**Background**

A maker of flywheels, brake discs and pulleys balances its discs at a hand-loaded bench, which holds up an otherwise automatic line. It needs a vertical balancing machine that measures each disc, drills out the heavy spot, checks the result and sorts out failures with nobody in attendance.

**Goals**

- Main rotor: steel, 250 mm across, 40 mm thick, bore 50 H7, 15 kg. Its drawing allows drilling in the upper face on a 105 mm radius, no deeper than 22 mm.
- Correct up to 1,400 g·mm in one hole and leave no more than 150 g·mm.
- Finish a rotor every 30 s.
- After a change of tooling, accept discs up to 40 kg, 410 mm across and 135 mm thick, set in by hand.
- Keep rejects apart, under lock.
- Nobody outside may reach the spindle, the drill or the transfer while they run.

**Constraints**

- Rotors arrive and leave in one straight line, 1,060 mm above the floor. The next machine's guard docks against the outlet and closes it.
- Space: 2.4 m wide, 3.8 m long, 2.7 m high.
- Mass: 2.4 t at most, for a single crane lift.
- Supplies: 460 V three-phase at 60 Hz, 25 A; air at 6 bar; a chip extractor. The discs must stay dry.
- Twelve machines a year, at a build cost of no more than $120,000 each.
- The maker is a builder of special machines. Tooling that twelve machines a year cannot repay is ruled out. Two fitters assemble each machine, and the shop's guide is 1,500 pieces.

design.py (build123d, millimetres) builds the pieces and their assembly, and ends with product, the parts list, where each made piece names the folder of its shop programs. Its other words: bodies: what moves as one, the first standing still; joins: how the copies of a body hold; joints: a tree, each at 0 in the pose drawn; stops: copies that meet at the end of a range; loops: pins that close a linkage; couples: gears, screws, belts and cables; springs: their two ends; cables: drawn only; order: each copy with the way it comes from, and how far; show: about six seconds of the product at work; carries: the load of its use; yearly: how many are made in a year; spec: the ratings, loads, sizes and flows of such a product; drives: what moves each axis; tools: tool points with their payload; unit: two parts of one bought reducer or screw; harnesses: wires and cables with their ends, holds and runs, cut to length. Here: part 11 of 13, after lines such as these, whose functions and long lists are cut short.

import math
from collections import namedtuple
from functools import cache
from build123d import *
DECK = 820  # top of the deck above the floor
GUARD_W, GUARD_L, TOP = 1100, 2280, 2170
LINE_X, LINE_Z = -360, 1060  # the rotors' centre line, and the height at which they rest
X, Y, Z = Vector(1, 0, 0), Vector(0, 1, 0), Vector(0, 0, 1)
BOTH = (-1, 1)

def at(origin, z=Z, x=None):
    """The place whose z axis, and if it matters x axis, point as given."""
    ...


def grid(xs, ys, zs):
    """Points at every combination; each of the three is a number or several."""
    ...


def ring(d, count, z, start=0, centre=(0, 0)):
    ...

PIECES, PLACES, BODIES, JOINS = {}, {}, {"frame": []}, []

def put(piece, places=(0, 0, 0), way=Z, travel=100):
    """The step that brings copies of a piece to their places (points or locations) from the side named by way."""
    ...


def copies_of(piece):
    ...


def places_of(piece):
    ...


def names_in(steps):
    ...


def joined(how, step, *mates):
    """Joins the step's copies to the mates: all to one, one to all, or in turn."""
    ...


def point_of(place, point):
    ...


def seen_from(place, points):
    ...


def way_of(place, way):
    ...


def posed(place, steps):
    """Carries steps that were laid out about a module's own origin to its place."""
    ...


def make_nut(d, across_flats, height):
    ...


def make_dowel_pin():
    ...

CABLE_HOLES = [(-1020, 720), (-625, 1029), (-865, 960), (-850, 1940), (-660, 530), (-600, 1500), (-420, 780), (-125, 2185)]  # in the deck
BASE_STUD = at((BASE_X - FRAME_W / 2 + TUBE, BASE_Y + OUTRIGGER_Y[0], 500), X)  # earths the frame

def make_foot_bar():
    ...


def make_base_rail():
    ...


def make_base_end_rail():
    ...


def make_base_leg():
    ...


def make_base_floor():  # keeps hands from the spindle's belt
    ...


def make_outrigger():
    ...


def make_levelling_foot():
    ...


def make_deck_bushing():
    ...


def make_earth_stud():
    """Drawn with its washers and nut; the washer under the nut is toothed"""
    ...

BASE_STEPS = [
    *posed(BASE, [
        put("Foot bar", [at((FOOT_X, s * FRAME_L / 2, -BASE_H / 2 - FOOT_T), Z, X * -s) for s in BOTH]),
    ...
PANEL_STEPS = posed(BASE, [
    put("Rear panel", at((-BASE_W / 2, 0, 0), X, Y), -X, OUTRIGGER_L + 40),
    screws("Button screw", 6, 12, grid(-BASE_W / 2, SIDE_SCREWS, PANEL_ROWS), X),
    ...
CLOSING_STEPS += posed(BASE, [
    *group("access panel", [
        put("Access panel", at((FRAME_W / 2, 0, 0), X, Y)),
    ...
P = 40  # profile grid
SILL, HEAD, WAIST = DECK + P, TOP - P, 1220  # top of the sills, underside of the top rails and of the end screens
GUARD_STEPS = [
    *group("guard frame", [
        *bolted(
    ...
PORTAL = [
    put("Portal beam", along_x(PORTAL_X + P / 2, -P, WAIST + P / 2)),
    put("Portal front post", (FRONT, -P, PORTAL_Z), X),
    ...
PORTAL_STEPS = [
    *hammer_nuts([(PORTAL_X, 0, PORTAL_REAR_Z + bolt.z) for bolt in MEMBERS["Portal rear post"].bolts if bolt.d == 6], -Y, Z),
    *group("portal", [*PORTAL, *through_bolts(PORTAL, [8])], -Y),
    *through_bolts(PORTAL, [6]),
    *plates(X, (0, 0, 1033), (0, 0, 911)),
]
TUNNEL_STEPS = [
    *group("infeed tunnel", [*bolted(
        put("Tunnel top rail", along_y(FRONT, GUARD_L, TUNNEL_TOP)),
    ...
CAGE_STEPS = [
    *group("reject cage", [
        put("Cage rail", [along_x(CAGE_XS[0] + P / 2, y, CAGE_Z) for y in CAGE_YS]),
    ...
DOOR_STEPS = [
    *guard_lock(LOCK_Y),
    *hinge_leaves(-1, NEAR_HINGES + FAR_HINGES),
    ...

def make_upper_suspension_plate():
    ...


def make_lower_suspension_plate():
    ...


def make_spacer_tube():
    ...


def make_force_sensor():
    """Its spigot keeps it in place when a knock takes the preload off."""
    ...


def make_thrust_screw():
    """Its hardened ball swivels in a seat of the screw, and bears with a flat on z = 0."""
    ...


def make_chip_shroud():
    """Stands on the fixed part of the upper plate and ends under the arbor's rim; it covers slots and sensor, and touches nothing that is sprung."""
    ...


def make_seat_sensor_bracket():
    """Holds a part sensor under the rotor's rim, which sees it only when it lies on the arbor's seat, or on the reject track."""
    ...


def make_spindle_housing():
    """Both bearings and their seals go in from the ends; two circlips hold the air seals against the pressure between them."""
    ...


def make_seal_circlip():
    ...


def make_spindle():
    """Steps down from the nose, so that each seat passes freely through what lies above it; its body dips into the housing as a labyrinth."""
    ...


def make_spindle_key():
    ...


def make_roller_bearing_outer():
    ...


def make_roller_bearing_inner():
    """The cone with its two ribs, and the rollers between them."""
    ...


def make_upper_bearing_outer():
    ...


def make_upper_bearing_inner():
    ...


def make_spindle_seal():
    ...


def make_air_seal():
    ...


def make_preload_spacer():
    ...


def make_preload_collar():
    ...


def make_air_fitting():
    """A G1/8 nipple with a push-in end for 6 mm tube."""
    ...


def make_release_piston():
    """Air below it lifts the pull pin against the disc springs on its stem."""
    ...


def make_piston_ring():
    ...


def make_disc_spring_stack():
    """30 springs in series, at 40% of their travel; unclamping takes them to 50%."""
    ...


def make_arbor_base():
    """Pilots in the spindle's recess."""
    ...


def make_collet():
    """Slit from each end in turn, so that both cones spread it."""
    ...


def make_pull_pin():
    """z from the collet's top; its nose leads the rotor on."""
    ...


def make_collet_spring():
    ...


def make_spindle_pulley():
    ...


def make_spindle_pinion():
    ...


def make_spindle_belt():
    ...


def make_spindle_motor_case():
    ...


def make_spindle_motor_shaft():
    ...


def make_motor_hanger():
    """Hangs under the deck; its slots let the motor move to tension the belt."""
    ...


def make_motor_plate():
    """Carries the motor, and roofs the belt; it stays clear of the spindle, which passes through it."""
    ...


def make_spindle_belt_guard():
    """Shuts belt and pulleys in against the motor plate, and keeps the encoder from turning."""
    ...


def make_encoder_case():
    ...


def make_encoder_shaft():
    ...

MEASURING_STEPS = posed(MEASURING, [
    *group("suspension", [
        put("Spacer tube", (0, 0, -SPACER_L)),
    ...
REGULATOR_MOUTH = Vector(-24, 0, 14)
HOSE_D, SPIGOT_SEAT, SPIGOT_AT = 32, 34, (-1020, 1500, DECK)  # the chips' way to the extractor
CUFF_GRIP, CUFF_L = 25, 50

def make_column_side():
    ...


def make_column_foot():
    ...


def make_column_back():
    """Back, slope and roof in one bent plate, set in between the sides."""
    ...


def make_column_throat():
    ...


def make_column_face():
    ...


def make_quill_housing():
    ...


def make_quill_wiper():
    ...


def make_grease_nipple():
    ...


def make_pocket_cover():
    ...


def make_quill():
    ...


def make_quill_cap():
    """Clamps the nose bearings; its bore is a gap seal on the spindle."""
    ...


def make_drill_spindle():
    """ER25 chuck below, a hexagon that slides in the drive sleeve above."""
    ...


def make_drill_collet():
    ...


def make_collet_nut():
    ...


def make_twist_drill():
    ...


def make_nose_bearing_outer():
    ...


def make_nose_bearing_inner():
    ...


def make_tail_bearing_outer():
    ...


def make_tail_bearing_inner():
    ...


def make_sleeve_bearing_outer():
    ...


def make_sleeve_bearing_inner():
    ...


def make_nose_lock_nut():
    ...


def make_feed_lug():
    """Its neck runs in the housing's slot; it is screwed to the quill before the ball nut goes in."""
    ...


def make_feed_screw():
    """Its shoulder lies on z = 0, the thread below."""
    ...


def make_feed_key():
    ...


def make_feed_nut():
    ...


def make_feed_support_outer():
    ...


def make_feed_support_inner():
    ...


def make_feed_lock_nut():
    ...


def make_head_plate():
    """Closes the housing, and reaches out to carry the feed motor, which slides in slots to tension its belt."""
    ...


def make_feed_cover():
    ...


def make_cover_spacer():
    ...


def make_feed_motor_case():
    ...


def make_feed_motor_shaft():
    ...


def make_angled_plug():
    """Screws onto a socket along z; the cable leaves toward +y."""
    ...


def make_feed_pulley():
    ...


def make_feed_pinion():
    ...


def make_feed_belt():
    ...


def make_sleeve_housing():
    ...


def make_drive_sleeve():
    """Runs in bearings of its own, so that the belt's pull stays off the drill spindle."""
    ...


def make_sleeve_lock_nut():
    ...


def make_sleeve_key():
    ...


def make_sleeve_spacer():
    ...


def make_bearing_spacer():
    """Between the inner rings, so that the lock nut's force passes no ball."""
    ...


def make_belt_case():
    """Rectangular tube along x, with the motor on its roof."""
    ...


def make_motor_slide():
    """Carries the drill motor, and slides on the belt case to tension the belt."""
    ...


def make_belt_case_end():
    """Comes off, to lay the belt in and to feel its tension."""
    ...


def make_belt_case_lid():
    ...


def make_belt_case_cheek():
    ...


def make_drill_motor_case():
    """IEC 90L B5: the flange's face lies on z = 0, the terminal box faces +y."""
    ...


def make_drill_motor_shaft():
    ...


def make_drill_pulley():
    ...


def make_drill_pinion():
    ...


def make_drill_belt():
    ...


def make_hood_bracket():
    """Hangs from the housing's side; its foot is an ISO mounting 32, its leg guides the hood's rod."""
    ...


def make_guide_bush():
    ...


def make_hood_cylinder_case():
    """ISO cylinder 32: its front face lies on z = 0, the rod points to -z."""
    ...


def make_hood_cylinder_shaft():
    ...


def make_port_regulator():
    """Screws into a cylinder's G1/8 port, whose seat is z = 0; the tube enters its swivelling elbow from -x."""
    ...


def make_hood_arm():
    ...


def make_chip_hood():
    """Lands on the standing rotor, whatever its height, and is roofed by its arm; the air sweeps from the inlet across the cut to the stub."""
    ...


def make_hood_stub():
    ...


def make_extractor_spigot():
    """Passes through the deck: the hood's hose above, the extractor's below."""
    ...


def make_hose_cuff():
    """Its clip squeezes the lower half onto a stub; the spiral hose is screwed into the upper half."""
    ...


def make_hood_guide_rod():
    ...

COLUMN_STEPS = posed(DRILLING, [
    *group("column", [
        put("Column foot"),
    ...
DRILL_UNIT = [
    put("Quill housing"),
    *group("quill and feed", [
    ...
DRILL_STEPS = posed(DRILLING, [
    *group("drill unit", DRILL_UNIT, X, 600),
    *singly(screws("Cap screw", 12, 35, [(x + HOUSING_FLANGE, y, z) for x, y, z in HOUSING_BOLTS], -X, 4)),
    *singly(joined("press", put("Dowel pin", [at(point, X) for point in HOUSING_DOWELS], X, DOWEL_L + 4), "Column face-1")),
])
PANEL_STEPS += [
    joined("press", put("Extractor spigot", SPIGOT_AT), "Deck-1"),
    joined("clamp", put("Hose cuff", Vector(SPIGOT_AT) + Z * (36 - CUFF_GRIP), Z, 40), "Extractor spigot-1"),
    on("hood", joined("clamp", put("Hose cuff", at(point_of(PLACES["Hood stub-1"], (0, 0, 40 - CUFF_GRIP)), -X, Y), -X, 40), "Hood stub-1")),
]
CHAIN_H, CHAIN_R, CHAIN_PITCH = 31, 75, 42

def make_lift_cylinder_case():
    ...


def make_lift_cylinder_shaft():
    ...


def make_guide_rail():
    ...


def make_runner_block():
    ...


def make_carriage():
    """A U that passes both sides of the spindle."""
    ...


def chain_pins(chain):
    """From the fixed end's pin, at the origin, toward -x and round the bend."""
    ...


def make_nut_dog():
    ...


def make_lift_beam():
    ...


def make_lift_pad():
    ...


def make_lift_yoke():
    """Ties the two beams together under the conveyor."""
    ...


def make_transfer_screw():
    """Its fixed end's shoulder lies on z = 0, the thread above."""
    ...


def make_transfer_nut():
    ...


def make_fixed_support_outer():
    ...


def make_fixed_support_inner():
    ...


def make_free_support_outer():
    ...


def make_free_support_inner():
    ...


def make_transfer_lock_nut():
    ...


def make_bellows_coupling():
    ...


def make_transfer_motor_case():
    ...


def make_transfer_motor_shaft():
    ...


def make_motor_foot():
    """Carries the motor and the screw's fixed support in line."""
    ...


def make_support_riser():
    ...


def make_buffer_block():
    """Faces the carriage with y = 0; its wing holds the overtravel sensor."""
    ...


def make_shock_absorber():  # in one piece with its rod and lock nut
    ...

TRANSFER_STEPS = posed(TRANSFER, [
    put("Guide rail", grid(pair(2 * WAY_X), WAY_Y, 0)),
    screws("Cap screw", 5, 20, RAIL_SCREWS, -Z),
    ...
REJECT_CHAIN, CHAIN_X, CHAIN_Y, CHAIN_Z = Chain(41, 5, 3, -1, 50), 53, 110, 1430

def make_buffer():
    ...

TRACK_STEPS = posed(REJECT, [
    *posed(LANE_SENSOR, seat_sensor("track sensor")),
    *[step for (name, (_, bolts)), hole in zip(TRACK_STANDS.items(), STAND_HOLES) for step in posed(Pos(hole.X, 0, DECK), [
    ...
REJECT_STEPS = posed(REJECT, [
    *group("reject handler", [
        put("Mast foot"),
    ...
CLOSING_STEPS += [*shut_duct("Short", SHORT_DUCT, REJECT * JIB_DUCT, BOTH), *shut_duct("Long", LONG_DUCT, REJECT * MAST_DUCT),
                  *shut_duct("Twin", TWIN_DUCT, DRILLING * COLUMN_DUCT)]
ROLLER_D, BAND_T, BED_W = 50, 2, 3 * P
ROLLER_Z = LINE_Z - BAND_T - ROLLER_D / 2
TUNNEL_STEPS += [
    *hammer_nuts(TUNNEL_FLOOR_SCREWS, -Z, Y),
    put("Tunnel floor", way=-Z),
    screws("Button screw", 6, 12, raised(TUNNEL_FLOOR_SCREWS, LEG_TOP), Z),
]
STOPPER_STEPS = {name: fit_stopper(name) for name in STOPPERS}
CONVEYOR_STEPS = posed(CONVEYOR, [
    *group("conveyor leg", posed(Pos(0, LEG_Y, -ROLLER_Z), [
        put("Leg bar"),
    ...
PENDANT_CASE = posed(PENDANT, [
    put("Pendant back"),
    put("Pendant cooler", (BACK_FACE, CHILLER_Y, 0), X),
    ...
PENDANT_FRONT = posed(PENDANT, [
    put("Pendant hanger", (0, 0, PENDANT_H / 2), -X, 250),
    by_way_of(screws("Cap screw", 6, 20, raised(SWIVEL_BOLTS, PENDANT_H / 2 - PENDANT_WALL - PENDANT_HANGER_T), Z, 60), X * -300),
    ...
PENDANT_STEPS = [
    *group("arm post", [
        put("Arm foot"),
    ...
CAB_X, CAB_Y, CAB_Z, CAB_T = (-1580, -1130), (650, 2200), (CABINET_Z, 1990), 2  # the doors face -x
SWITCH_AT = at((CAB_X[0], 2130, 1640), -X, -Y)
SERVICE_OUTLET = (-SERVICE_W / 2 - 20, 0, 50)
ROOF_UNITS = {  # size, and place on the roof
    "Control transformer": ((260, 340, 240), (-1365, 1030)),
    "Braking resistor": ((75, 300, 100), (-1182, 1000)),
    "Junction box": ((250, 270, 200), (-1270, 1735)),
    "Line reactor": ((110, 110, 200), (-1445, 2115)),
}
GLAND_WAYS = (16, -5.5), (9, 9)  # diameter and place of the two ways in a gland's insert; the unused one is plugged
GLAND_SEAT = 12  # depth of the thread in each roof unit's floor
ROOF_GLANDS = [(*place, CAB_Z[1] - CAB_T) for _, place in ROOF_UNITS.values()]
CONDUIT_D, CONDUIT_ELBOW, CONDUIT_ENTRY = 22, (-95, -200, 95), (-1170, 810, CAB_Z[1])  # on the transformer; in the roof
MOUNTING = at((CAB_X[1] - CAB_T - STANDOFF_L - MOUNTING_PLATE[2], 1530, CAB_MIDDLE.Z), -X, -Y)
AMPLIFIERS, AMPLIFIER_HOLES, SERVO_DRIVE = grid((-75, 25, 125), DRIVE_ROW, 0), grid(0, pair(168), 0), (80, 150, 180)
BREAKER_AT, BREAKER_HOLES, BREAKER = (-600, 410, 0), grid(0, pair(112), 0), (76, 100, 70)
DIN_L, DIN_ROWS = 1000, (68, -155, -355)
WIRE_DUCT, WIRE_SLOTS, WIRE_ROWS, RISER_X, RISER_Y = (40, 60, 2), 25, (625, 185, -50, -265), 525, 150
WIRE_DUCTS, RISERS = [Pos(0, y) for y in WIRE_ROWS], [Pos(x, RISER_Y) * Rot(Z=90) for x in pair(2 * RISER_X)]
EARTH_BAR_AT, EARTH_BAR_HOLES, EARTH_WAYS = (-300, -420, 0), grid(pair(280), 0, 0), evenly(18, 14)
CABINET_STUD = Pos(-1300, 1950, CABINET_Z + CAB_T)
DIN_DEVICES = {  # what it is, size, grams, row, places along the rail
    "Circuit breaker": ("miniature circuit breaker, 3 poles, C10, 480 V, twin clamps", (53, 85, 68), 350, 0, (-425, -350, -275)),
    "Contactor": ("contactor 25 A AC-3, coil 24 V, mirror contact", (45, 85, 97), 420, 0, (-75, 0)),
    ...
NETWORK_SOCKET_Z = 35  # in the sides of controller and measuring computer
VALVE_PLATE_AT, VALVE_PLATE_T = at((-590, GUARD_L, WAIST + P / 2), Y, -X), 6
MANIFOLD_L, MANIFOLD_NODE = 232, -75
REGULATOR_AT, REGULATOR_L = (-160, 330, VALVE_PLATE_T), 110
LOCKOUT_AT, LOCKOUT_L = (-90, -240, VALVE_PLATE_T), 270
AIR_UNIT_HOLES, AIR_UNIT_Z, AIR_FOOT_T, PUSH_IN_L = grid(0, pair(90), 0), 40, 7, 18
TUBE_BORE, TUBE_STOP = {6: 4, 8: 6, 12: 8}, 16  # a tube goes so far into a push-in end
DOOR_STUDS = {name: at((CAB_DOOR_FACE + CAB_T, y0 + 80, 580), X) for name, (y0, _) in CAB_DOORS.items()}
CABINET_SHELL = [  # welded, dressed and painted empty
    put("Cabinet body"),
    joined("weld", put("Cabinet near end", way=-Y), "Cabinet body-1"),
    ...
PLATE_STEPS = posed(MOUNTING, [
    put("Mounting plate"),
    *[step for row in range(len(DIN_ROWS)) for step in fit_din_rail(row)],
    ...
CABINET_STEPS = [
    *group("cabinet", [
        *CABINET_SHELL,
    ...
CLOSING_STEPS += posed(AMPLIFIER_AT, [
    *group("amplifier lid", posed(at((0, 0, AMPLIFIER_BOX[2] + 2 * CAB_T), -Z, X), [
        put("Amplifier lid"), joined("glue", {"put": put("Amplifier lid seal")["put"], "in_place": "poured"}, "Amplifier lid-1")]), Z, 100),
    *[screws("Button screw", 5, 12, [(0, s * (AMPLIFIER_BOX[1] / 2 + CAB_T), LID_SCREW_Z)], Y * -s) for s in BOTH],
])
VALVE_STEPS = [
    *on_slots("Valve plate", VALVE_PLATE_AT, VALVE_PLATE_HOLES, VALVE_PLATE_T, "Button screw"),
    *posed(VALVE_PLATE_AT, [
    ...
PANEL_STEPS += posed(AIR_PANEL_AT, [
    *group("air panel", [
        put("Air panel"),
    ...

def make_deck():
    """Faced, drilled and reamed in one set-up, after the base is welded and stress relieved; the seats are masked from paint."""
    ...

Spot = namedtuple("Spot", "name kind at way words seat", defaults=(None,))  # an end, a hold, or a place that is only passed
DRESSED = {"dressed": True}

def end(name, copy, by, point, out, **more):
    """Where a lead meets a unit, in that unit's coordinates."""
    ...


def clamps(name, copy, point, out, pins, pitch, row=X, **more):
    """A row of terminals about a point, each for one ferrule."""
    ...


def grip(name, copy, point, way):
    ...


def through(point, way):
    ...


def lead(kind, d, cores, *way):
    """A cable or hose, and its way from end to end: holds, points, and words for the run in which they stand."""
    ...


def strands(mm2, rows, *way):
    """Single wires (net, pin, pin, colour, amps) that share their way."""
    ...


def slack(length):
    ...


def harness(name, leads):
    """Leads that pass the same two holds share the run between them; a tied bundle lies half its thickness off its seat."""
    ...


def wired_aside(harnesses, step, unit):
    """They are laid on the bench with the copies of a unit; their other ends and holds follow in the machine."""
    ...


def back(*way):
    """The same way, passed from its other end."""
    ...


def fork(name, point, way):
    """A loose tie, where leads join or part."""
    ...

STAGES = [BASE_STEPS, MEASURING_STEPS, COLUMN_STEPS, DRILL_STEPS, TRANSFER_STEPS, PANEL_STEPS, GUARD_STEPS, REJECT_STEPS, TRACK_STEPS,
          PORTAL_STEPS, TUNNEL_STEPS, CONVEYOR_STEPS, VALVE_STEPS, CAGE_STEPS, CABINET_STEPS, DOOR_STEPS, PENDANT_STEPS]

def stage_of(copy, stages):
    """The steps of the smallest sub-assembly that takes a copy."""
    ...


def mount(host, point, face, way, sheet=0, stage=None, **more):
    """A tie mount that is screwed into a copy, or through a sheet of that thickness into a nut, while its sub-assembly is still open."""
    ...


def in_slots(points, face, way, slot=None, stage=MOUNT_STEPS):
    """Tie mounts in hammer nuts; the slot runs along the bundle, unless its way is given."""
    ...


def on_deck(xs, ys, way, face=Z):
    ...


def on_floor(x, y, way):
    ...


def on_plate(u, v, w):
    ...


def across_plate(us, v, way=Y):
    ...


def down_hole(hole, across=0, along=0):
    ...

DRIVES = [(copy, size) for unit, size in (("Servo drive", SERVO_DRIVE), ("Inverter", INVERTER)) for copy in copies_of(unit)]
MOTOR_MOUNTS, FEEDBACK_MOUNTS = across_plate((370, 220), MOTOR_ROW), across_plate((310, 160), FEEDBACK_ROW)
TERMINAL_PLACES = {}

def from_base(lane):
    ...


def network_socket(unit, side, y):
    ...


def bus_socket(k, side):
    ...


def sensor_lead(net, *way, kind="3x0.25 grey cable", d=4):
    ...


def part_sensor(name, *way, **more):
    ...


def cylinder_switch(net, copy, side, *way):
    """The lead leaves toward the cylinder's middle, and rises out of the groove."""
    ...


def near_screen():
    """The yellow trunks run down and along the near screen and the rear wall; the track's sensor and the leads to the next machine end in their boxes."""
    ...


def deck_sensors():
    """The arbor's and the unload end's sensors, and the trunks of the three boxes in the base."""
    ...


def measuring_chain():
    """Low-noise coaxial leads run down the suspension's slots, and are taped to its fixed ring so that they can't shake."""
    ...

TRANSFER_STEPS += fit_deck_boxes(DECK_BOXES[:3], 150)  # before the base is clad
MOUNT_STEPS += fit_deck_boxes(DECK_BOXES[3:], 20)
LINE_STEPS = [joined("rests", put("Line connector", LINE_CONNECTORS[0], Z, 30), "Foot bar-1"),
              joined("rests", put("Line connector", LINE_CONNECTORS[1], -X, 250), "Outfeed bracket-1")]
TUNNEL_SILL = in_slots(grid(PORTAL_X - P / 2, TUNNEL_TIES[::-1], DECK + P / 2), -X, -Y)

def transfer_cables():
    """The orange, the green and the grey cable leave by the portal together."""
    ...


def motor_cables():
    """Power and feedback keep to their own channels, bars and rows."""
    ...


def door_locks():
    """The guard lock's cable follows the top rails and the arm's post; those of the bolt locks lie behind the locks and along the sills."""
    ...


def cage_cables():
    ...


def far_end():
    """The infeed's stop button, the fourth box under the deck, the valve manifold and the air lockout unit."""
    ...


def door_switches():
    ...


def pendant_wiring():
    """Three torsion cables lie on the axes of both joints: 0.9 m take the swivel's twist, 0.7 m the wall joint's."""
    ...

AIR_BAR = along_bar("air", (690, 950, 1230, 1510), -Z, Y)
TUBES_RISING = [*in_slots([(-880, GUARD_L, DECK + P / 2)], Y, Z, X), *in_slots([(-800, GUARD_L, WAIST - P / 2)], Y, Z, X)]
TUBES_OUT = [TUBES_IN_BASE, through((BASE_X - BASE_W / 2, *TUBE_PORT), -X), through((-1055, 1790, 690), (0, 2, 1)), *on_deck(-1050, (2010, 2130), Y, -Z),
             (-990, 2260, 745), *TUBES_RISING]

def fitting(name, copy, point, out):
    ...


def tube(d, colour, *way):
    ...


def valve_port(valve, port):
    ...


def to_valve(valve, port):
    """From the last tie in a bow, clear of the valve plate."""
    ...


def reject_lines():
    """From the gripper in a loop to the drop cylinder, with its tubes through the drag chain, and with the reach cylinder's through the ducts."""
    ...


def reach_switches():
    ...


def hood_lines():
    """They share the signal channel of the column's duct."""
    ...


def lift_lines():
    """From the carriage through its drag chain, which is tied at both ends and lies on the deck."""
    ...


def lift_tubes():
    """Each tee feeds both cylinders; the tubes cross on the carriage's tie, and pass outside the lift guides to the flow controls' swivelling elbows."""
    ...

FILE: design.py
def infeed_lines():
    """The two stoppers and the sensors round the conveyor, and the arbor's tube and pressure switch."""
    rear_hole = [*on_deck(-750, 1925, -X), (-815, 1926, 848), fork("under post", down_hole(3, -2, -13).at - Z * 25, -Z)]
    to_box = [*rear_hole, fork("stopper leads", (-690, 1890, 665), (2, -1, 0))]
    beam = [hold._replace(words={**hold.words, "after": hold.words["tie"]})  # tied while the conveyor is on the bench
            for hold in in_slots(grid(LINE_X - BED_W / 2, (1940, 2060), ROLLER_Z), -X, Y, stage=stage_of("Conveyor beam-1", STAGES))]
    overhang = on_deck((-230, -620), 2218, -X, -Z)
    front_hole = [fork("far hole", (*CABLE_HOLES[7], DECK + 5), -Z), overhang[0]]
    to_far_box = [*front_hole, fork("queue leads", (-360, 2185, 675), -X)]
    plate = [*[mount("Valve plate-1", (x, GUARD_L + VALVE_PLATE_T, 1310), Y, -X) for x in (-400, -620)], *back(TUBES_RISING[1])]
    inlet, outlet = (fitting("arbor regulator " + name, "Arbor regulator-1", (s * (REGULATOR_L / 2 + PUSH_IN_L), 0, AIR_UNIT_Z), X * s)
                     for name, s in (("in", 1), ("out", -1)))
    side = mount("Valve plate-1", (-300, GUARD_L + VALVE_PLATE_T, 1450), Y, -Z)
    return [
        tube(6, "blue", fitting("stopper", "Port regulator-2", REGULATOR_MOUTH, -X), stopper := fork("stopper lines", (-625, 1990, 1040), (0, -2, -1)), *rear_hole,
             (-790, 1800, 660), *TUBES_OUT, *to_valve("unclamp", 1)),
        cylinder_switch("stopper", "Cylinder switch-10", -1, stopper, *to_box),
        part_sensor("infeed", (-375, 1640, 1058), mount("Infeed stop-1", (-403, 1690, 1028), -Y, Vector(-1, 0, -1).normalized()),
                    *[through(point, Y) for point in grid(-428, (1715, 1875), 1004)], *beam, (-431, 2095, 1008), (-440, 2150, 900),
                    *on_deck(-490, 2185, -X), (-595, 2178, 829), *on_deck(-628, 2080, -Y), *to_box),
        tube(6, "blue", fitting("queue stopper", "Port regulator-3", REGULATOR_MOUTH, -X), queue := fork("queue lines", (-120, 2215, 1020), (0, -1, -2)),
             *front_hole, overhang[1], (-820, 2270, 755), *TUBES_RISING, *to_valve("queue stopper", 0)),
        cylinder_switch("queue stopper", "Cylinder switch-11", -1, queue, *to_far_box),
        part_sensor("queue", *to_far_box),
        part_sensor("infeed end", (-88, 2110, 866), *to_far_box),
        tube(6, "blue", fitting("arbor", "Air fitting-1", (0, 0, 84), Z), (-620, 1110, 735), *AIR_BAR[2:], *TUBES_OUT, *back(side, *plate[:2]), outlet),
        sensor_lead("arbor pressure", end("arbor pressure", "Arbor regulator-1", "M12 4", (-REGULATOR_L / 4, 80, AIR_UNIT_Z), Y), through((-300, 2320, 1680), -Z),
                    side, *plate, *back(overhang[1], TUBES_RISING[0]), (-540, 2190, 680), kind="3x0.34 yellow cable", d=5),
    ], [tube(6, "blue", valve_port("unclamp", 0), through((-740, 2360, 1345), X), (-610, 2345, 1480), inlet)]


def air_lines():
    """The red and the yellow hose hang at the far end."""
    (infeed, arbor_supply), hose_x = infeed_lines(), -985
    outlet, inlet = (fitting("lockout unit", "Air lockout unit-1", (s * (LOCKOUT_L / 2 + PUSH_IN_L - TUBE_STOP), 0, AIR_UNIT_Z), X * s) for s in BOTH)
    return [
        harness("Air", [*reject_lines(), *hood_lines(), *lift_lines(), *infeed]), reach_switches(), *lift_tubes(), harness("Arbor supply", arbor_supply),
        harness("Red hose", [tube(12, "red", fitting("service unit", "Air service unit-1", Vector(SERVICE_OUTLET) + X * TUBE_STOP, -X),
                                  (-1150, 2250, 420), (-1090, 2245, 260), (-980, 2230, 205), (-875, 2200, 280), (-862, 2180, 460), inlet)]),
        harness("Yellow hose", [tube(12, "yellow", outlet, (-400, 2215, 470), (-490, 2270, 390), (-700, 2300, 430), (-930, 2320, 660),
                                     *in_slots(grid(hose_x, GUARD_L, (DECK + P / 2, WAIST - P / 2)), Y, Z, X), through((hose_x, 2300, 1390), Z),
                                     fitting("manifold", "Valve manifold-1", (MANIFOLD_L / 2 + PUSH_IN_L, 0, 11), X))]),
    ]

FIELD = [*near_screen(), *deck_sensors(), *measuring_chain(), transfer_cables(), *motor_cables(), door_locks(), *cage_cables(), far_end(), *pendant_wiring(),
         *door_switches(), *air_lines()]


# ---------------------------------------------------------------- wiring on the mounting plate

# Mains wires are black, 230 V red and white, 24 V blue, 0 V white and blue. Each clamp takes one wire: units in a chain have a clamp in and a clamp out.
POWER_LANE, CONTROL_LANE, MEASURING_LANE = (-1, 0, 16), (1, -6, 42), (1, 11, 16)  # its riser, its place across the ducts, and its height in them
DUCT_RUN = 120  # runs longer than this name their duct
EARTH_ROW, EARTH_RISER = -630, -200  # the earth wires' way on the plate
PHASES = ("L1", "L2", "L3")
CHANNELS = ("24V PLC", "24V SAFETY", "24V MEASURE", "24V DRIVES", "24V SENSORS", "24V VALVES", "24V PENDANT", "24V TRIP")


def on_device(name, unit, side, x, pins, pitch, level=25, copy=1):
    """Terminals on the upper (1) or lower (-1) side of a device on a rail."""
    return clamps(name, f"{unit}-{copy}", (x, side * DIN_DEVICES[unit][1][1] / 2, level), Y * side, pins, pitch)


def over_drive(k, name, x, pins, pitch, level):
    copy, size = DRIVES[k]
    return clamps(f"T{k + 1} {name}", copy, (x, size[1] / 2, level), Y, pins, pitch)


def earth_way(way, side=1):
    return clamps(f"PE bar {way + 1}", "Earth bar-1", (EARTH_WAYS[way], 6 * side, 8), Y * side, ["PE"], 0)


def over_terminals(cable, nets):
    """The upper side of the terminals on which a cable ends."""
    pins = {net: TERMINAL_PLACES[cable][net] + Y * DIN_DEVICES["Terminal row"][1][1] for net in nets}
    return end("X1 " + cable, "Terminal row-1", "ferrule", sum(pins.values(), Vector()) / len(pins), Y, row=X, pins=pins)


def in_roof(unit, way, pins):
    """The terminals in a roof unit, and the gland under it."""
    k, x = list(ROOF_UNITS).index(unit), GLAND_WAYS[way][1]
    places = dict(zip(pins, ring(GLAND_WAYS[way][0] - 5, len(pins), GLAND_SEAT, 0, (x, 0))))
    return [end(unit.lower(), unit + "-1", "ferrule", (x, 0, GLAND_SEAT), -Z, pins=places),
            grip(unit.lower() + " gland", f"Roof gland-{k + 1}", Vector(ROOF_GLANDS[k]) + (x, 0, -18), -Z)]


def to_duct(start, lane):
    """Corners from a terminal through the nearest slot, or from a given place in a duct, to the head of the lane's riser."""
    side, across, level = lane
    if isinstance(start, Spot):
        x, y, _ = point_of(MOUNTING.inverse(), start.at)
        row = min((row for row in WIRE_ROWS if (row - y) * start.way.Z > 0), key=lambda row: abs(row - y))
        x, y = WIRE_SLOTS * round(x / WIRE_SLOTS), row + across
    else:
        x, y = start
        row = min(WIRE_ROWS, key=lambda row: abs(row - y))
        x, y = x + across * (abs(x) == RISER_X), y + across * (y == row)
    riser = side * RISER_X + across
    corners = [(x, y), *([(x, row + across), (riser, row + across)] if x != riser else []), (riser, RISER_Y + DIN_L)]
    return list(dict.fromkeys(corners))


def through_slot(start, lane):
    """Between two fingers, square to the duct's wall."""
    (x, y), level = to_duct(start, lane)[0], lane[2]
    if isinstance(start, Spot):
        return [on_plate(x, y - lane[1] - start.way.Z * step, level) for step in (30, 21)]
    return [on_plate(start[0] + math.copysign(step, x), y, level) for step in (30, 21) if start[1] not in WIRE_ROWS]


def duct_at(x, y):
    if abs(x) > DIN_L / 2:
        return f"Wiring duct-{len(WIRE_ROWS) + 1 + (x > 0)}"
    return f"Wiring duct-{1 + min(range(len(WIRE_ROWS)), key=lambda k: abs(WIRE_ROWS[k] - y))}"


def ducted(name, lane, links, others=()):
    """A harness in the ducts. A link is (mm2, rows, from, to); from and to are terminals, or ways that end at a place (x, y) in a duct."""
    tails = [[tail if isinstance(tail, list) else [tail, DRESSED, tail] for tail in link[2:]] for link in links]
    homes = [[to_duct(tail[-1], lane) for tail in both] for both in tails]
    corners = {corner for both in homes for home in both for corner in home}

    def stations(home):
        legs = [sorted((c for c in corners if math.isclose(math.dist(a, c) + math.dist(c, b), math.dist(a, b))), key=lambda c: math.dist(a, c))
                for a, b in zip(home, home[1:])]
        return list(dict.fromkeys(corner for leg in legs for corner in leg))

    ways, near = [], {}
    for (first, last), both in zip(tails, homes):
        out, home = map(stations, both)
        meet = next(corner for corner in out if corner in home)
        ways.append(out[:out.index(meet) + 1] + home[:home.index(meet)][::-1])
        chain = [first[0].name, *ways[-1], last[0].name]
        for before, corner, after in zip(chain, chain[1:], chain[2:]):
            near.setdefault(corner, set()).update((before, after))
    leads = list(others)
    for (mm2, rows, *_), (first, last), way in zip(links, tails, ways):
        items, longest = [], DUCT_RUN
        for corner, after in zip(way, way[1:] + [None]):
            (x, y), point = corner, on_plate(*corner, lane[2])
            if len(near[corner]) > 2:
                point, longest = fork(f"fork {x:g} {y:g}", point, Z if abs(x) > DIN_L / 2 else Y), DUCT_RUN
            items += [point, DRESSED]
            if after and math.dist(corner, after) > longest:
                longest = math.dist(corner, after)
                items.append({"in": duct_at((x + after[0]) / 2, (y + after[1]) / 2)})
        leads.append(strands(mm2, rows, *first[:-1], *through_slot(first[-1], lane), *items, *through_slot(last[-1], lane)[::-1], *back(*last[:-1])))
    return harness(name, leads)


def three_phase(stage, amps, count=3):
    return [(stage + phase, phase, phase, "black 600 V", amps) for phase in PHASES[:count]]


def earth(pin="PE"):
    return [("PE", pin, "PE", "green-yellow", 0)]


def power_wiring():
    def breaker(k, side, level=25):
        return on_device(f"F{k} " + ("out" if side < 0 else "in" if level == 25 else "on"), "Circuit breaker", side, 0, PHASES, 17.5, level, k)

    def contactor(k, side):
        return on_device(f"K{k} " + ("in" if side < 0 else "out"), "Contactor", side, -5, PHASES, 10.5, copy=k)

    def single_phase(stage, pins, amps):
        return [(stage + net, a, b, colour, amps) for net, a, b, colour in zip(("L", "N"), PHASES, pins, ("red", "white"))]

    sleeve, top = {"cover": "sleeve", **DRESSED}, WIRE_ROWS[0]
    line, load = (clamps("Q1 " + name, "Main breaker-1", (0, s * BREAKER[1] / 2, 35), Y * s, PHASES, 25) for name, s in (("line", 1), ("load", -1)))
    supply, supply_gland = in_roof("Junction box", 0, (*PHASES, "PE"))
    mains = [supply, {"cover": "orange sleeve", **DRESSED}, supply_gland, {"cover": "orange sleeve"}, *across_plate([-430], 672),
             {"cover": "orange sleeve"}, *across_plate([BREAKER_AT[0]], 585, -Z)]
    coils, reactor_gland = in_roof("Line reactor", 0, ("A1", "B1", "C1", "A2", "B2", "C2", "PE"))
    reactor = [coils, sleeve, reactor_gland, sleeve, on_plate(-585, 705, 291), on_plate(-RISER_X, 705, 200), on_plate(-RISER_X, 705, 38),
               on_plate(-RISER_X, 665, 38), (-RISER_X, top)]
    winding, transformer_gland = in_roof("Control transformer", 1, ("X1", "X2", "PE"))  # X2 is earthed in the case
    secondary = [winding, sleeve, transformer_gland, sleeve, on_plate(500, 700, 197), on_plate(475, 700, 16), (475, top)]
    conduit = {"cover": "grey conduit 16"}
    primary = [clamps("transformer primary", "Control transformer-1", Vector(CONDUIT_ELBOW) + X * 60, X, ("H1", "H2"), 5, Y), conduit,
               through((CONDUIT_ENTRY[0] - 80, CONDUIT_ENTRY[1] + 2, CAB_Z[1] + CONDUIT_ELBOW[2]), X),
               grip("conduit entry", "Small bushing-1", Vector(CONDUIT_ENTRY) - Z * CAB_T, -Z), DRESSED, on_plate(720, top, 12), (RISER_X, top)]
    cooler = [end("cooler", "Cabinet cooler-1", "pluggable 5.08 3", (-120, 283, 0), -Z, row=X), DRESSED, on_plate(-610, 250, 76), on_plate(-570, 250, 16),
              (-RISER_X, 250)]
    power_supply = on_device("G1 in", "Power supply", 1, 0, ("L", "N", "PE"), 12)
    ins = [over_drive(k, "mains in", -22, (*PHASES, "PE"), 7.5, 26) for k in range(len(DRIVES))]
    outs = [over_drive(k, "mains out", 22, PHASES, 7.5, 26) for k in range(len(DRIVES) - 1)]
    links = [
        (10, earth(), [*mains, DRESSED, on_plate(-585, 525, 16), (-RISER_X, 525)], earth_way(0)),
        (6, [("1" + p, p, coil + "1", "black 600 V", 10) for p, coil in zip(PHASES, "ABC")], [load, DRESSED, on_plate(-600, 300, 25), (-RISER_X, 300)], reactor),
        (6, [("2" + p, coil + "2", p, "black 600 V", 10) for p, coil in zip(PHASES, "ABC")], reactor, breaker(1, 1)),
        (6, earth(), reactor, earth_way(1)),
        (6, three_phase("2", 3, 2), breaker(1, 1, 40), breaker(2, 1)),
        (2.5, three_phase("3", 7), breaker(1, -1), contactor(1, -1)),
        (2.5, three_phase("4", 7), contactor(1, 1), contactor(2, 1)),
        *[(2.5, three_phase("5", amps), a, b) for a, b, amps in zip([contactor(2, -1), *outs], ins, (7, 6, 5, 3, 0.5))],
        *[(2.5, earth(), drive, earth_way(2 + k)) for k, drive in enumerate(ins)],
        (2.5, [("6" + p, p, pin, "black 600 V", 3) for p, pin in zip(PHASES, ("H1", "H2"))], breaker(2, -1), primary),
        (2.5, single_phase("7", ("X1", "X2"), 5.5), breaker(3, 1), secondary),
        (2.5, earth(), secondary, earth_way(7)),
        (1.5, single_phase("8", ("L", "N"), 2.5), breaker(3, -1), power_supply),
        (1.5, earth(), power_supply, earth_way(8)),
        (1.5, single_phase("8", ("1", "2"), 3), on_device("F3 on", "Circuit breaker", -1, 0, PHASES, 17.5, 40, 3), cooler),
        (1.5, earth("3"), cooler, earth_way(9)),
        (2.5, [("0V>PE", "0V", "PE", "green-yellow", 0)], on_device("G1 bond", "Power supply", -1, 30, ["0V"], 0), earth_way(10)),
        (2.5, earth(), over_terminals("pendant supply", ["PE"]), earth_way(11)),
    ]
    wiring = ducted("Panel power", POWER_LANE, links, [strands(6, three_phase("", 10), *mains, DRESSED, line)])
    resistor, resistor_gland = in_roof("Braking resistor", 1, ("R1", "R2", "PE"))
    brake = strands(2.5, [("DC+", "R1", "B+", "black silicone 600 V", 2), ("BRAKE CHOPPER", "R2", "B-", "black silicone 600 V", 2), *earth()],
                    resistor, sleeve, resistor_gland, {**sleeve, "in": "Wiring duct-1"}, on_plate(530, 690, 14), on_plate(530, top + 12, 34),
                    on_plate(AMPLIFIERS[2][0], top + 12, 34), on_plate(AMPLIFIERS[2][0], top - 28, 44), over_drive(2, "resistor", 0, ("B+", "B-", "PE"), 7.5, 60))
    return [wiring, harness("Braking resistor", [brake])]


def control_wiring():
    """Terminals of one potential are bridged along the terminal row, so that each is fed at one place."""
    def wires(nets, amps):
        return [(net, net, net, "white-blue" if net == "0V" else "blue", amps) for net in nets]

    cable_of = {net: cable for cable, places in reversed(TERMINAL_PLACES.items()) for net in places} | {"0V": "pendant supply"}
    channels = [net for net in cable_of if net.endswith((" CH1", " CH2"))]
    signals = [net for net in cable_of if net[0].islower()]
    wired = [*channels, *signals, *[net for net in CHANNELS if net in cable_of], "0V", "TEST1", "TEST2", "UNLOCK", "DUMP", "TRIP"]
    row = {net: over_terminals(cable_of[net], [other for other in wired if cable_of[other] == cable_of[net]]) for net in wired}
    fuses = {net: on_device(f"F4 {k + 1}-{k + 4}", "Fuse module", -1, 8 * k - 16, CHANNELS[k:k + 4], 8) for k in (0, 4) for net in CHANNELS[k:k + 4]}
    second = on_device("F4 second clamp", "Fuse module", -1, -12, CHANNELS[2:3], 8, 42)
    returns = on_device("F4 0V", "Fuse module", 1, 14, [str(k) for k in range(1, 6)], 8)
    users = [on_device("A1 supply", "Controller", 1, -50, ("24V PLC", "0V"), 7), on_device("A2 supply", "Safety relay", 1, -25, ("24V SAFETY", "0V"), 5),
             on_device("A3 supply", "Measuring computer", 1, 0, ("24V MEASURE", "0V"), 7)]
    outputs = on_device("A2 outputs", "Safety relay", 1, 0, ("K1", "K2", "STO1", "STO2", "UNLOCK", "DUMP"), 5)
    checks = on_device("A2 checks", "Safety relay", 1, 22, ("24V SAFETY", "FEEDBACK", "REQUEST", "SAFE"), 5, 42)
    handshake = on_device("A1 handshake", "Controller", 1, 50, ("REQUEST", "SAFE"), 7)
    logic = ("24V DRIVES", "0V", "STO1", "STO2")
    ins, outs = ([over_drive(k, name, x, logic, 5, 46) for k in range(len(DRIVES))] for name, x in (("logic in", -22), ("logic out", 22)))
    coils = [on_device(f"K{k} coil", "Contactor", -1, 0, (f"K{k}", "0V", "21", "22"), 10.5, 46, k) for k in (1, 2)]
    coil_returns = on_device("A2 0V", "Safety relay", 1, -25, ("1", "2"), 5, 42)
    trip = [clamps("Q1 shunt trip", "Main breaker-1", (22, -BREAKER[1] / 2, 60), -Y, ("TRIP", "0V"), 6), DRESSED, on_plate(-578, 325, 48), (-RISER_X, 325)]
    inputs = [(on_device(f"A1 I/O {k // 4 + 1}", "Controller", -1, 28 * (k // 8) - 70, signals[k:k + 4], 7, 22 + 18 * (k // 4 % 2)), net)
              for k in range(0, len(signals), 4) for net in signals[k:k + 4]]
    watched = ["TEST1", "TEST2", *channels]
    inputs += [(on_device(f"A2 inputs {k // 4 + 1}", "Safety relay", -1, 20 * (k // 8) - 20, watched[k:k + 4], 5, 22 + 18 * (k // 4 % 2)), net)
               for k in range(0, len(watched), 4) for net in watched[k:k + 4]]
    links = [
        (4, wires(("24V", "0V"), 14), on_device("G1 out", "Power supply", -1, -25, ("24V", "0V"), 12, 42),
         on_device("F4 in", "Fuse module", 1, -24, ("24V", "0V"), 8)),
        *[(0.75, wires([net], amps), fuses[net], user) for net, user, amps in zip(CHANNELS, [*users, ins[0]], (0.6, 2.4, 1, 2.5))],
        *[(0.75, [("0V", str(k), "0V", "white-blue", amps)], returns, user) for k, (user, amps) in enumerate(zip([*users, ins[0], trip], (0.6, 0.6, 1, 2.5, 0)), 1)],
        (2.5, wires(["0V"], 9), on_device("G1 0V", "Power supply", -1, 0, ["0V"], 0, 42), row["0V"]),
        (0.75, wires(CHANNELS[2:3], 0.3), second, row[CHANNELS[2]]),
        *[(mm2, wires([net], amps), fuses[net], row[net]) for net, mm2, amps in zip(CHANNELS[4:], (0.75, 0.75, 2.5, 0.75), (0.5, 0.6, 6.2, 0))],
        *[(0.75, wires([f"K{k}"], 0.2), outputs, coil) for k, coil in enumerate(coils, 1)],
        *[(0.75, [("0V", str(k), "0V", "white-blue", 0.2)], coil_returns, coil) for k, coil in enumerate(coils, 1)],
        (0.75, [("24V SAFETY", "24V SAFETY", "21", "blue", 0.01)], checks, coils[0]),  # through both mirror contacts
        (0.75, [("MIRROR", "22", "21", "blue", 0.01)], *coils),
        (0.75, [("FEEDBACK", "22", "FEEDBACK", "blue", 0.01)], coils[1], checks),
        (0.5, wires(("REQUEST", "SAFE"), 0.01), handshake, checks),
        (0.75, wires(logic[2:], 0.1), outputs, ins[0]),
        *[(0.75, wires(logic[:2], 2) + wires(logic[2:], 0.1), a, b) for a, b in zip(outs, ins[1:])],
        *[(0.75, wires([net], amps), outputs, row[net]) for net, amps in (("UNLOCK", 1.5), ("DUMP", 0.2))],
        (0.75, wires(["TRIP"], 0), row["TRIP"], trip),
        *[(0.5, wires([net], 0.01), row[net], unit) for unit, net in inputs],
    ]
    measured = {"amplifier": ("OUT1", "OUT2", "0V"), "encoder": ("A+", "A-", "B+", "B-", "Z+", "Z-")}
    twisted = [strands(0.5, [(net, net, net, "violet", 0.01) for net in nets], top, {"in": "Wiring duct-4", "cover": "twisted", **DRESSED},
                       *[on_plate(*to_duct(spot, MEASURING_LANE)[0], MEASURING_LANE[2] + 8 * k) for spot in (top, unit)], unit)
               for k, (cable, nets) in enumerate(measured.items())
               for top, unit in [(over_terminals(cable, nets), on_device("A3 " + cable, "Measuring computer", -1, 40 * k - 22, nets, 5))]]
    return [ducted("Panel control", CONTROL_LANE, links), *[harness("Panel " + cable, [line]) for cable, line in zip(measured, twisted)]]


def patch_cords():
    """From the controller to the measuring computer, and from the controller through the drives."""
    row, level = WIRE_ROWS[2] + 13, NETWORK_SOCKET_Z
    ways = [[network_socket("Controller", 1, 28), {"in": "Wiring duct-3"}, *[on_plate(x, y, level) for x, y in
             ((-225, DIN_ROWS[1] + 28), (-225, row), (0, row), (0, DIN_ROWS[1] - 28))], network_socket("Measuring computer", -1, -28)],
            [network_socket("Controller", 1, -28), {"in": "Wiring duct-3"}, on_plate(-200, DIN_ROWS[1] - 28, level),
             *[on_plate(x, y, 46) for x, y in ((-200, row), (RISER_X + 13, row), (RISER_X + 13, 300), (480, 300))], on_plate(445, 320, 136), bus_socket(4, 1)],
            *[[bus_socket(k + 1, 0), slack(30), bus_socket(k, 1)] for k in range(len(DRIVES) - 1)]]
    return [harness(f"Patch cord {k}", [lead("Cat6 green patch cord", 5, None, *way)]) for k, way in enumerate(ways, 1)]


def earthing():
    """Frame, cabinet and both doors: from a ring on each welded stud, whose face is masked from paint, along the plate's foot to the earth bar."""
    def stud(name, place, out):
        copy = next(copy for copy in copies_of("Earth stud") if PLACES[copy] == place)
        return end(name, copy, "ring M6", (0, 0, 4), way_of(place.inverse(), out), row=Z)

    def wire(mm2, way, *start):
        x = EARTH_BAR_AT[0] + EARTH_WAYS[way]
        return strands(mm2, [("PE", "1", "PE", "green-yellow flex", 0)], *start, DRESSED, on_plate(x, EARTH_BAR_AT[1] - 50, 8), earth_way(way, -1))

    foot = [item for spot in across_plate((560, 230, -100), EARTH_ROW) for item in (spot, DRESSED)]
    foot += [on_plate(EARTH_RISER, EARTH_ROW, 12), *across_plate([EARTH_RISER], -545, Z)]
    wide, narrow = (stud(name.lower(), place, Z) for name, place in DOOR_STUDS.items())
    leads = [wire(10, 17, stud("frame", BASE_STUD, -Y), DRESSED, (-885, 826, 530), (-900, 826, 554), *from_base("frame earth"), DRESSED, (-1190, 826, 554),
                  on_plate(620, EARTH_ROW, 14), *foot),
             wire(10, 14, stud("cabinet", CABINET_STUD, X), DRESSED, (-1200, 1950, 480), on_plate(-420, EARTH_ROW, 14),
                  *across_plate([-340], EARTH_ROW, -Y), DRESSED, *foot[-2:]),
             wire(4, 16, wide, through((-1560, 755, 690), X), on_floor(-1470, 750, X), DRESSED, (-1420, 750, 481), (-1330, 880, 481),
                  on_floor(-1260, 880, X), DRESSED, (-1200, 880, 481), on_plate(620, EARTH_ROW, 14), *foot),
             wire(4, 15, narrow, through((-1560, 1505, 690), X), on_floor(-1470, 1500, X), DRESSED, on_floor(-1260, 1500, X), DRESSED,
                  (-1200, 1500, 481), on_plate(-40, EARTH_ROW, 14), *foot[4:])]
    return [harness("Earthing", leads)]


PANEL_WIRING, EARTHING = [*power_wiring(), *control_wiring(), *patch_cords()], earthing()
ON_PLATE = names_in(PLATE_STEPS)
HARNESSES = [*FIELD, *wired_aside(PANEL_WIRING, ON_PLATE[-1], ON_PLATE), *EARTHING]
# once the plate is wired, the lids clip on by barbs that aren't drawn
PLATE_STEPS += [posed(MOUNTING, joined("clamp", put("Wiring duct lid", WIRE_DUCTS + RISERS, Z, 10), *copies_of("Wiring duct")))]


# ---------------------------------------------------------------- what bends, but is no wiring

def cable(d, finish, *way):
    """A smooth run through points on the frame, or on the body last named among them."""
    points, bodies, body = [], [], "frame"
    for item in way:
        if isinstance(item, str):
            body = item
        else:
            points.append(Vector(item))
            bodies.append(body)
    legs = [b - a for a, b in zip(points, points[1:])]
    return {"d": d, "finish": finish,
            "through": [[body, point, (before + after).normalized()] for body, point, before, after in zip(bodies, points, legs[:1] + legs, legs + legs[-1:])]}


def chain_strap(link):
    """A white strap round a link of the reject handler's chain."""
    (a, b), w, h = chain_pins(REJECT_CHAIN)[link:link + 2], REJECT_CHAIN.width / 2 + 2, CHAIN_H / 2 + 2
    half = [(w - 5, h, 0), (w, h - 5, 0), (w, 5 - h, 0), (w - 5, -h, 0)]
    points = [(0, h, 0), *half, *[(-x, -y, z) for x, y, z in half], (0, h, 0)]
    return cable(2.5, "white plastic", "reject slide", *seen_from(PLACES["Drag chain-1"] * at((a + b) / 2, b - a, Y), points))


CABLES = [
    cable(9, "#77787a rubber", *seen_from(SWITCH_AT, grid(0, 0, (0, -60))),  # the main switch's push-pull cable
          *seen_from(MOUNTING * Pos(*BREAKER_AT), [(50, 0, 260), *grid(20, 0, (150, BREAKER[2] + 24))])),
    cable(HOSE_D + 6, "black rubber", "hood", *seen_from(PLACES["Hose cuff-2"], grid(0, 0, (CUFF_GRIP + 3, CUFF_L, CUFF_L + 10))),  # for the chips
          (-500, 1186, 1311), (-536, 1214, 1311), (-560, 1256, 1311), (-572, 1310, 1308), (-610, 1390, 1296), "frame", (-700, 1460, 1260), (-900, 1500, 1150),
          (-1000, 1500, 1020), *seen_from(PLACES["Hose cuff-1"], grid(0, 0, (CUFF_L + 30, CUFF_L, CUFF_GRIP + 3)))),
    *map(chain_strap, (1, 7)),
]


# ---------------------------------------------------------------- the machine

def copies(piece, shape):
    return [place * shape for place in places_of(piece)]


if __name__ == "__main__":
    assembly = Compound(children=[
        *copies("Foot bar", make_foot_bar()),  # Foot bar
        *copies("Dowel pin", make_dowel_pin()),  # Dowel pin
        *copies("Base rail", make_base_rail()),  # Base rail
        *copies("Base end rail", make_base_end_rail()),  # Base end rail
        *copies("Base leg", make_base_leg()),  # Base leg
        *copies("Outrigger", make_outrigger()),  # Outrigger
        *copies("Base floor", make_base_floor()),  # Base floor
        *copies("Deck", make_deck()),  # Deck
        *copies("Levelling foot", make_levelling_foot()),  # Levelling foot
        *copies("Nut M16", make_nut(16, 24, 14.8)),  # Nut M16
        *copies("Deck bushing", make_deck_bushing()),  # Deck bushing
        *copies("Earth stud", make_earth_stud()),  # Earth stud
        *copies("Spacer tube", make_spacer_tube()),  # Spacer tube
        *copies("Upper suspension plate", make_upper_suspension_plate()),  # Upper suspension plate
        *copies("Lower suspension plate", make_lower_suspension_plate()),  # Lower suspension plate
        *copies("Force sensor", make_force_sensor()),  # Force sensor
        *copies("Thrust screw", make_thrust_screw()),  # Thrust screw
        *copies("Chip shroud", make_chip_shroud()),  # Chip shroud
        *copies("Seat sensor bracket", make_seat_sensor_bracket()),  # Seat sensor bracket
        *copies("Thin nut M12", make_nut(12, 18, 6)),  # Thin nut M12

        *copies("Spindle housing", make_spindle_housing()),  # Spindle housing
        *copies("Air seal", make_air_seal()),  # Air seal
        *copies("Seal circlip", make_seal_circlip()),  # Seal circlip
        *copies("Roller bearing outer", make_roller_bearing_outer()),  # Roller bearing outer
        *copies("Roller bearing inner", make_roller_bearing_inner()),  # Roller bearing inner
        *copies("Upper bearing outer", make_upper_bearing_outer()),  # Upper bearing outer
        *copies("Upper bearing inner", make_upper_bearing_inner()),  # Upper bearing inner
        *copies("Spindle seal", make_spindle_seal()),  # Spindle seal
        *copies("Spindle", make_spindle()),  # Spindle
        *copies("Preload spacer", make_preload_spacer()),  # Preload spacer
        *copies("Preload collar", make_preload_collar()),  # Preload collar
        *copies("Air fitting", make_air_fitting()),  # Air fitting
        *copies("Spindle key", make_spindle_key()),  # Spindle key
        *copies("Spindle pulley", make_spindle_pulley()),  # Spindle pulley
        *copies("Release piston", make_release_piston()),  # Release piston
        *copies("Piston ring", make_piston_ring()),  # Piston ring
        *copies("Disc spring stack", make_disc_spring_stack()),  # Disc spring stack
        *copies("Arbor base", make_arbor_base()),  # Arbor base
        *copies("Collet spring", make_collet_spring()),  # Collet spring
        *copies("Collet", make_collet()),  # Collet
        *copies("Pull pin", make_pull_pin()),  # Pull pin
        *copies("Motor plate", make_motor_plate()),  # Motor plate
        *copies("Motor hanger", make_motor_hanger()),  # Motor hanger
        *copies("Spindle motor case", make_spindle_motor_case()),  # Spindle motor case
        *copies("Spindle motor shaft", make_spindle_motor_shaft()),  # Spindle motor shaft
        *copies("Spindle pinion", make_spindle_pinion()),  # Spindle pinion
        *copies("Spindle belt", make_spindle_belt()),  # Spindle belt
        *copies("Spindle belt guard", make_spindle_belt_guard()),  # Spindle belt guard
        *copies("Encoder case", make_encoder_case()),  # Encoder case
        *copies("Encoder shaft", make_encoder_shaft()),  # Encoder shaft
        *copies("Column foot", make_column_foot()),  # Column foot
        *copies("Column side", make_column_side()),  # Column side
        *copies("Column throat", make_column_throat()),  # Column throat
        *copies("Column back", make_column_back()),  # Column back
        *copies("Column face", make_column_face()),  # Column face
        *copies("Quill housing", make_quill_housing()),  # Quill housing
        *copies("Quill", make_quill()),  # Quill
        *copies("Drill spindle", make_drill_spindle()),  # Drill spindle
        *copies("Nose bearing outer", make_nose_bearing_outer()),  # Nose bearing outer
        *copies("Nose bearing inner", make_nose_bearing_inner()),  # Nose bearing inner
        *copies("Nose lock nut", make_nose_lock_nut()),  # Nose lock nut
        *copies("Quill cap", make_quill_cap()),  # Quill cap
        *copies("Tail bearing outer", make_tail_bearing_outer()),  # Tail bearing outer
        *copies("Tail bearing inner", make_tail_bearing_inner()),  # Tail bearing inner
        *copies("Feed lug", make_feed_lug()),  # Feed lug
        *copies("Feed screw", make_feed_screw()),  # Feed screw
        *copies("Feed nut", make_feed_nut()),  # Feed nut
        *copies("Head plate", make_head_plate()),  # Head plate
        *copies("Feed support outer", make_feed_support_outer()),  # Feed support outer
        *copies("Feed support inner", make_feed_support_inner()),  # Feed support inner
        *copies("Feed lock nut", make_feed_lock_nut()),  # Feed lock nut
        *copies("Pocket cover", make_pocket_cover()),  # Pocket cover
        *copies("Hood bracket", make_hood_bracket()),  # Hood bracket
        *copies("Hood cylinder case", make_hood_cylinder_case()),  # Hood cylinder case
        *copies("Hood cylinder shaft", make_hood_cylinder_shaft()),  # Hood cylinder shaft
        *copies("Port regulator", make_port_regulator()),  # Port regulator
        *copies("Hood arm", make_hood_arm()),  # Hood arm
        *copies("Chip hood", make_chip_hood()),  # Chip hood
        *copies("Hood stub", make_hood_stub()),  # Hood stub
        *copies("Hood guide rod", make_hood_guide_rod()),  # Hood guide rod
        *copies("Extractor spigot", make_extractor_spigot()),  # Extractor spigot
        *copies("Hose cuff", make_hose_cuff()),  # Hose cuff
        *copies("Guide bush", make_guide_bush()),  # Guide bush
        *copies("Quill wiper", make_quill_wiper()),  # Quill wiper
        *copies("Grease nipple", make_grease_nipple()),  # Grease nipple
        *copies("Cover spacer", make_cover_spacer()),  # Cover spacer
        *copies("Sleeve lock nut", make_sleeve_lock_nut()),  # Sleeve lock nut
        *copies("Rod nut", make_nut(10, 16, 5)),  # Rod nut
        *copies("Feed motor case", make_feed_motor_case()),  # Feed motor case
        *copies("Feed motor shaft", make_feed_motor_shaft()),  # Feed motor shaft
        *copies("Angled plug", make_angled_plug()),  # Angled plug
        *copies("Feed pinion", make_feed_pinion()),  # Feed pinion
        *copies("Feed key", make_feed_key()),  # Feed key
        *copies("Feed pulley", make_feed_pulley()),  # Feed pulley
        *copies("Feed belt", make_feed_belt()),  # Feed belt
        *copies("Sleeve housing", make_sleeve_housing()),  # Sleeve housing
        *copies("Sleeve bearing outer", make_sleeve_bearing_outer()),  # Sleeve bearing outer
        *copies("Sleeve bearing inner", make_sleeve_bearing_inner()),  # Sleeve bearing inner
        *copies("Drive sleeve", make_drive_sleeve()),  # Drive sleeve
        *copies("Sleeve spacer", make_sleeve_spacer()),  # Sleeve spacer
        *copies("Bearing spacer", make_bearing_spacer()),  # Bearing spacer
        *copies("Sleeve key", make_sleeve_key()),  # Sleeve key
        *copies("Feed cover", make_feed_cover()),  # Feed cover
        *copies("Belt case", make_belt_case()),  # Belt case
        *copies("Motor slide", make_motor_slide()),  # Motor slide
        *copies("Belt case cheek", make_belt_case_cheek()),  # Belt case cheek
        *copies("Belt case end", make_belt_case_end()),  # Belt case end
        *copies("Drill pulley", make_drill_pulley()),  # Drill pulley
        *copies("Drill motor case", make_drill_motor_case()),  # Drill motor case
        *copies("Drill motor shaft", make_drill_motor_shaft()),  # Drill motor shaft
        *copies("Drill pinion", make_drill_pinion()),  # Drill pinion
        *copies("Drill belt", make_drill_belt()),  # Drill belt
        *copies("Belt case lid", make_belt_case_lid()),  # Belt case lid
        *copies("Drill collet", make_drill_collet()),  # Drill collet
        *copies("Collet nut", make_collet_nut()),  # Collet nut
        *copies("Twist drill", make_twist_drill()),  # Twist drill
        *copies("Guide rail", make_guide_rail()),  # Guide rail
        *copies("Runner block", make_runner_block()),  # Runner block
        *copies("Carriage", make_carriage()),  # Carriage
        *copies("Lift cylinder case", make_lift_cylinder_case()),  # Lift cylinder case
        *copies("Lift cylinder shaft", make_lift_cylinder_shaft()),  # Lift cylinder shaft
        *copies("Motor foot", make_motor_foot()),  # Motor foot
        *copies("Support riser", make_support_riser()),  # Support riser
        *copies("Transfer screw", make_transfer_screw()),  # Transfer screw
        *copies("Transfer nut", make_transfer_nut()),  # Transfer nut
        *copies("Nut dog", make_nut_dog()),  # Nut dog
        *copies("Fixed support outer", make_fixed_support_outer()),  # Fixed support outer
        *copies("Fixed support inner", make_fixed_support_inner()),  # Fixed support inner
        *copies("Transfer lock nut", make_transfer_lock_nut()),  # Transfer lock nut
        *copies("Free support outer", make_free_support_outer()),  # Free support outer
        *copies("Free support inner", make_free_support_inner()),  # Free support inner
        *copies("Bellows coupling", make_bellows_coupling()),  # Bellows coupling
        *copies("Transfer motor case", make_transfer_motor_case()),  # Transfer motor case
        *copies("Transfer motor shaft", make_transfer_motor_shaft()),  # Transfer motor shaft
        *copies("Buffer block", make_buffer_block()),  # Buffer block
        *copies("Shock absorber", make_shock_absorber()),  # Shock absorber
        *copies("Buffer", make_buffer()),  # Buffer
        *copies("Lift beam", make_lift_beam()),  # Lift beam
        *copies("Lift yoke", make_lift_yoke()),  # Lift yoke
        *copies("Lift pad", make_lift_pad()),  # Lift pad
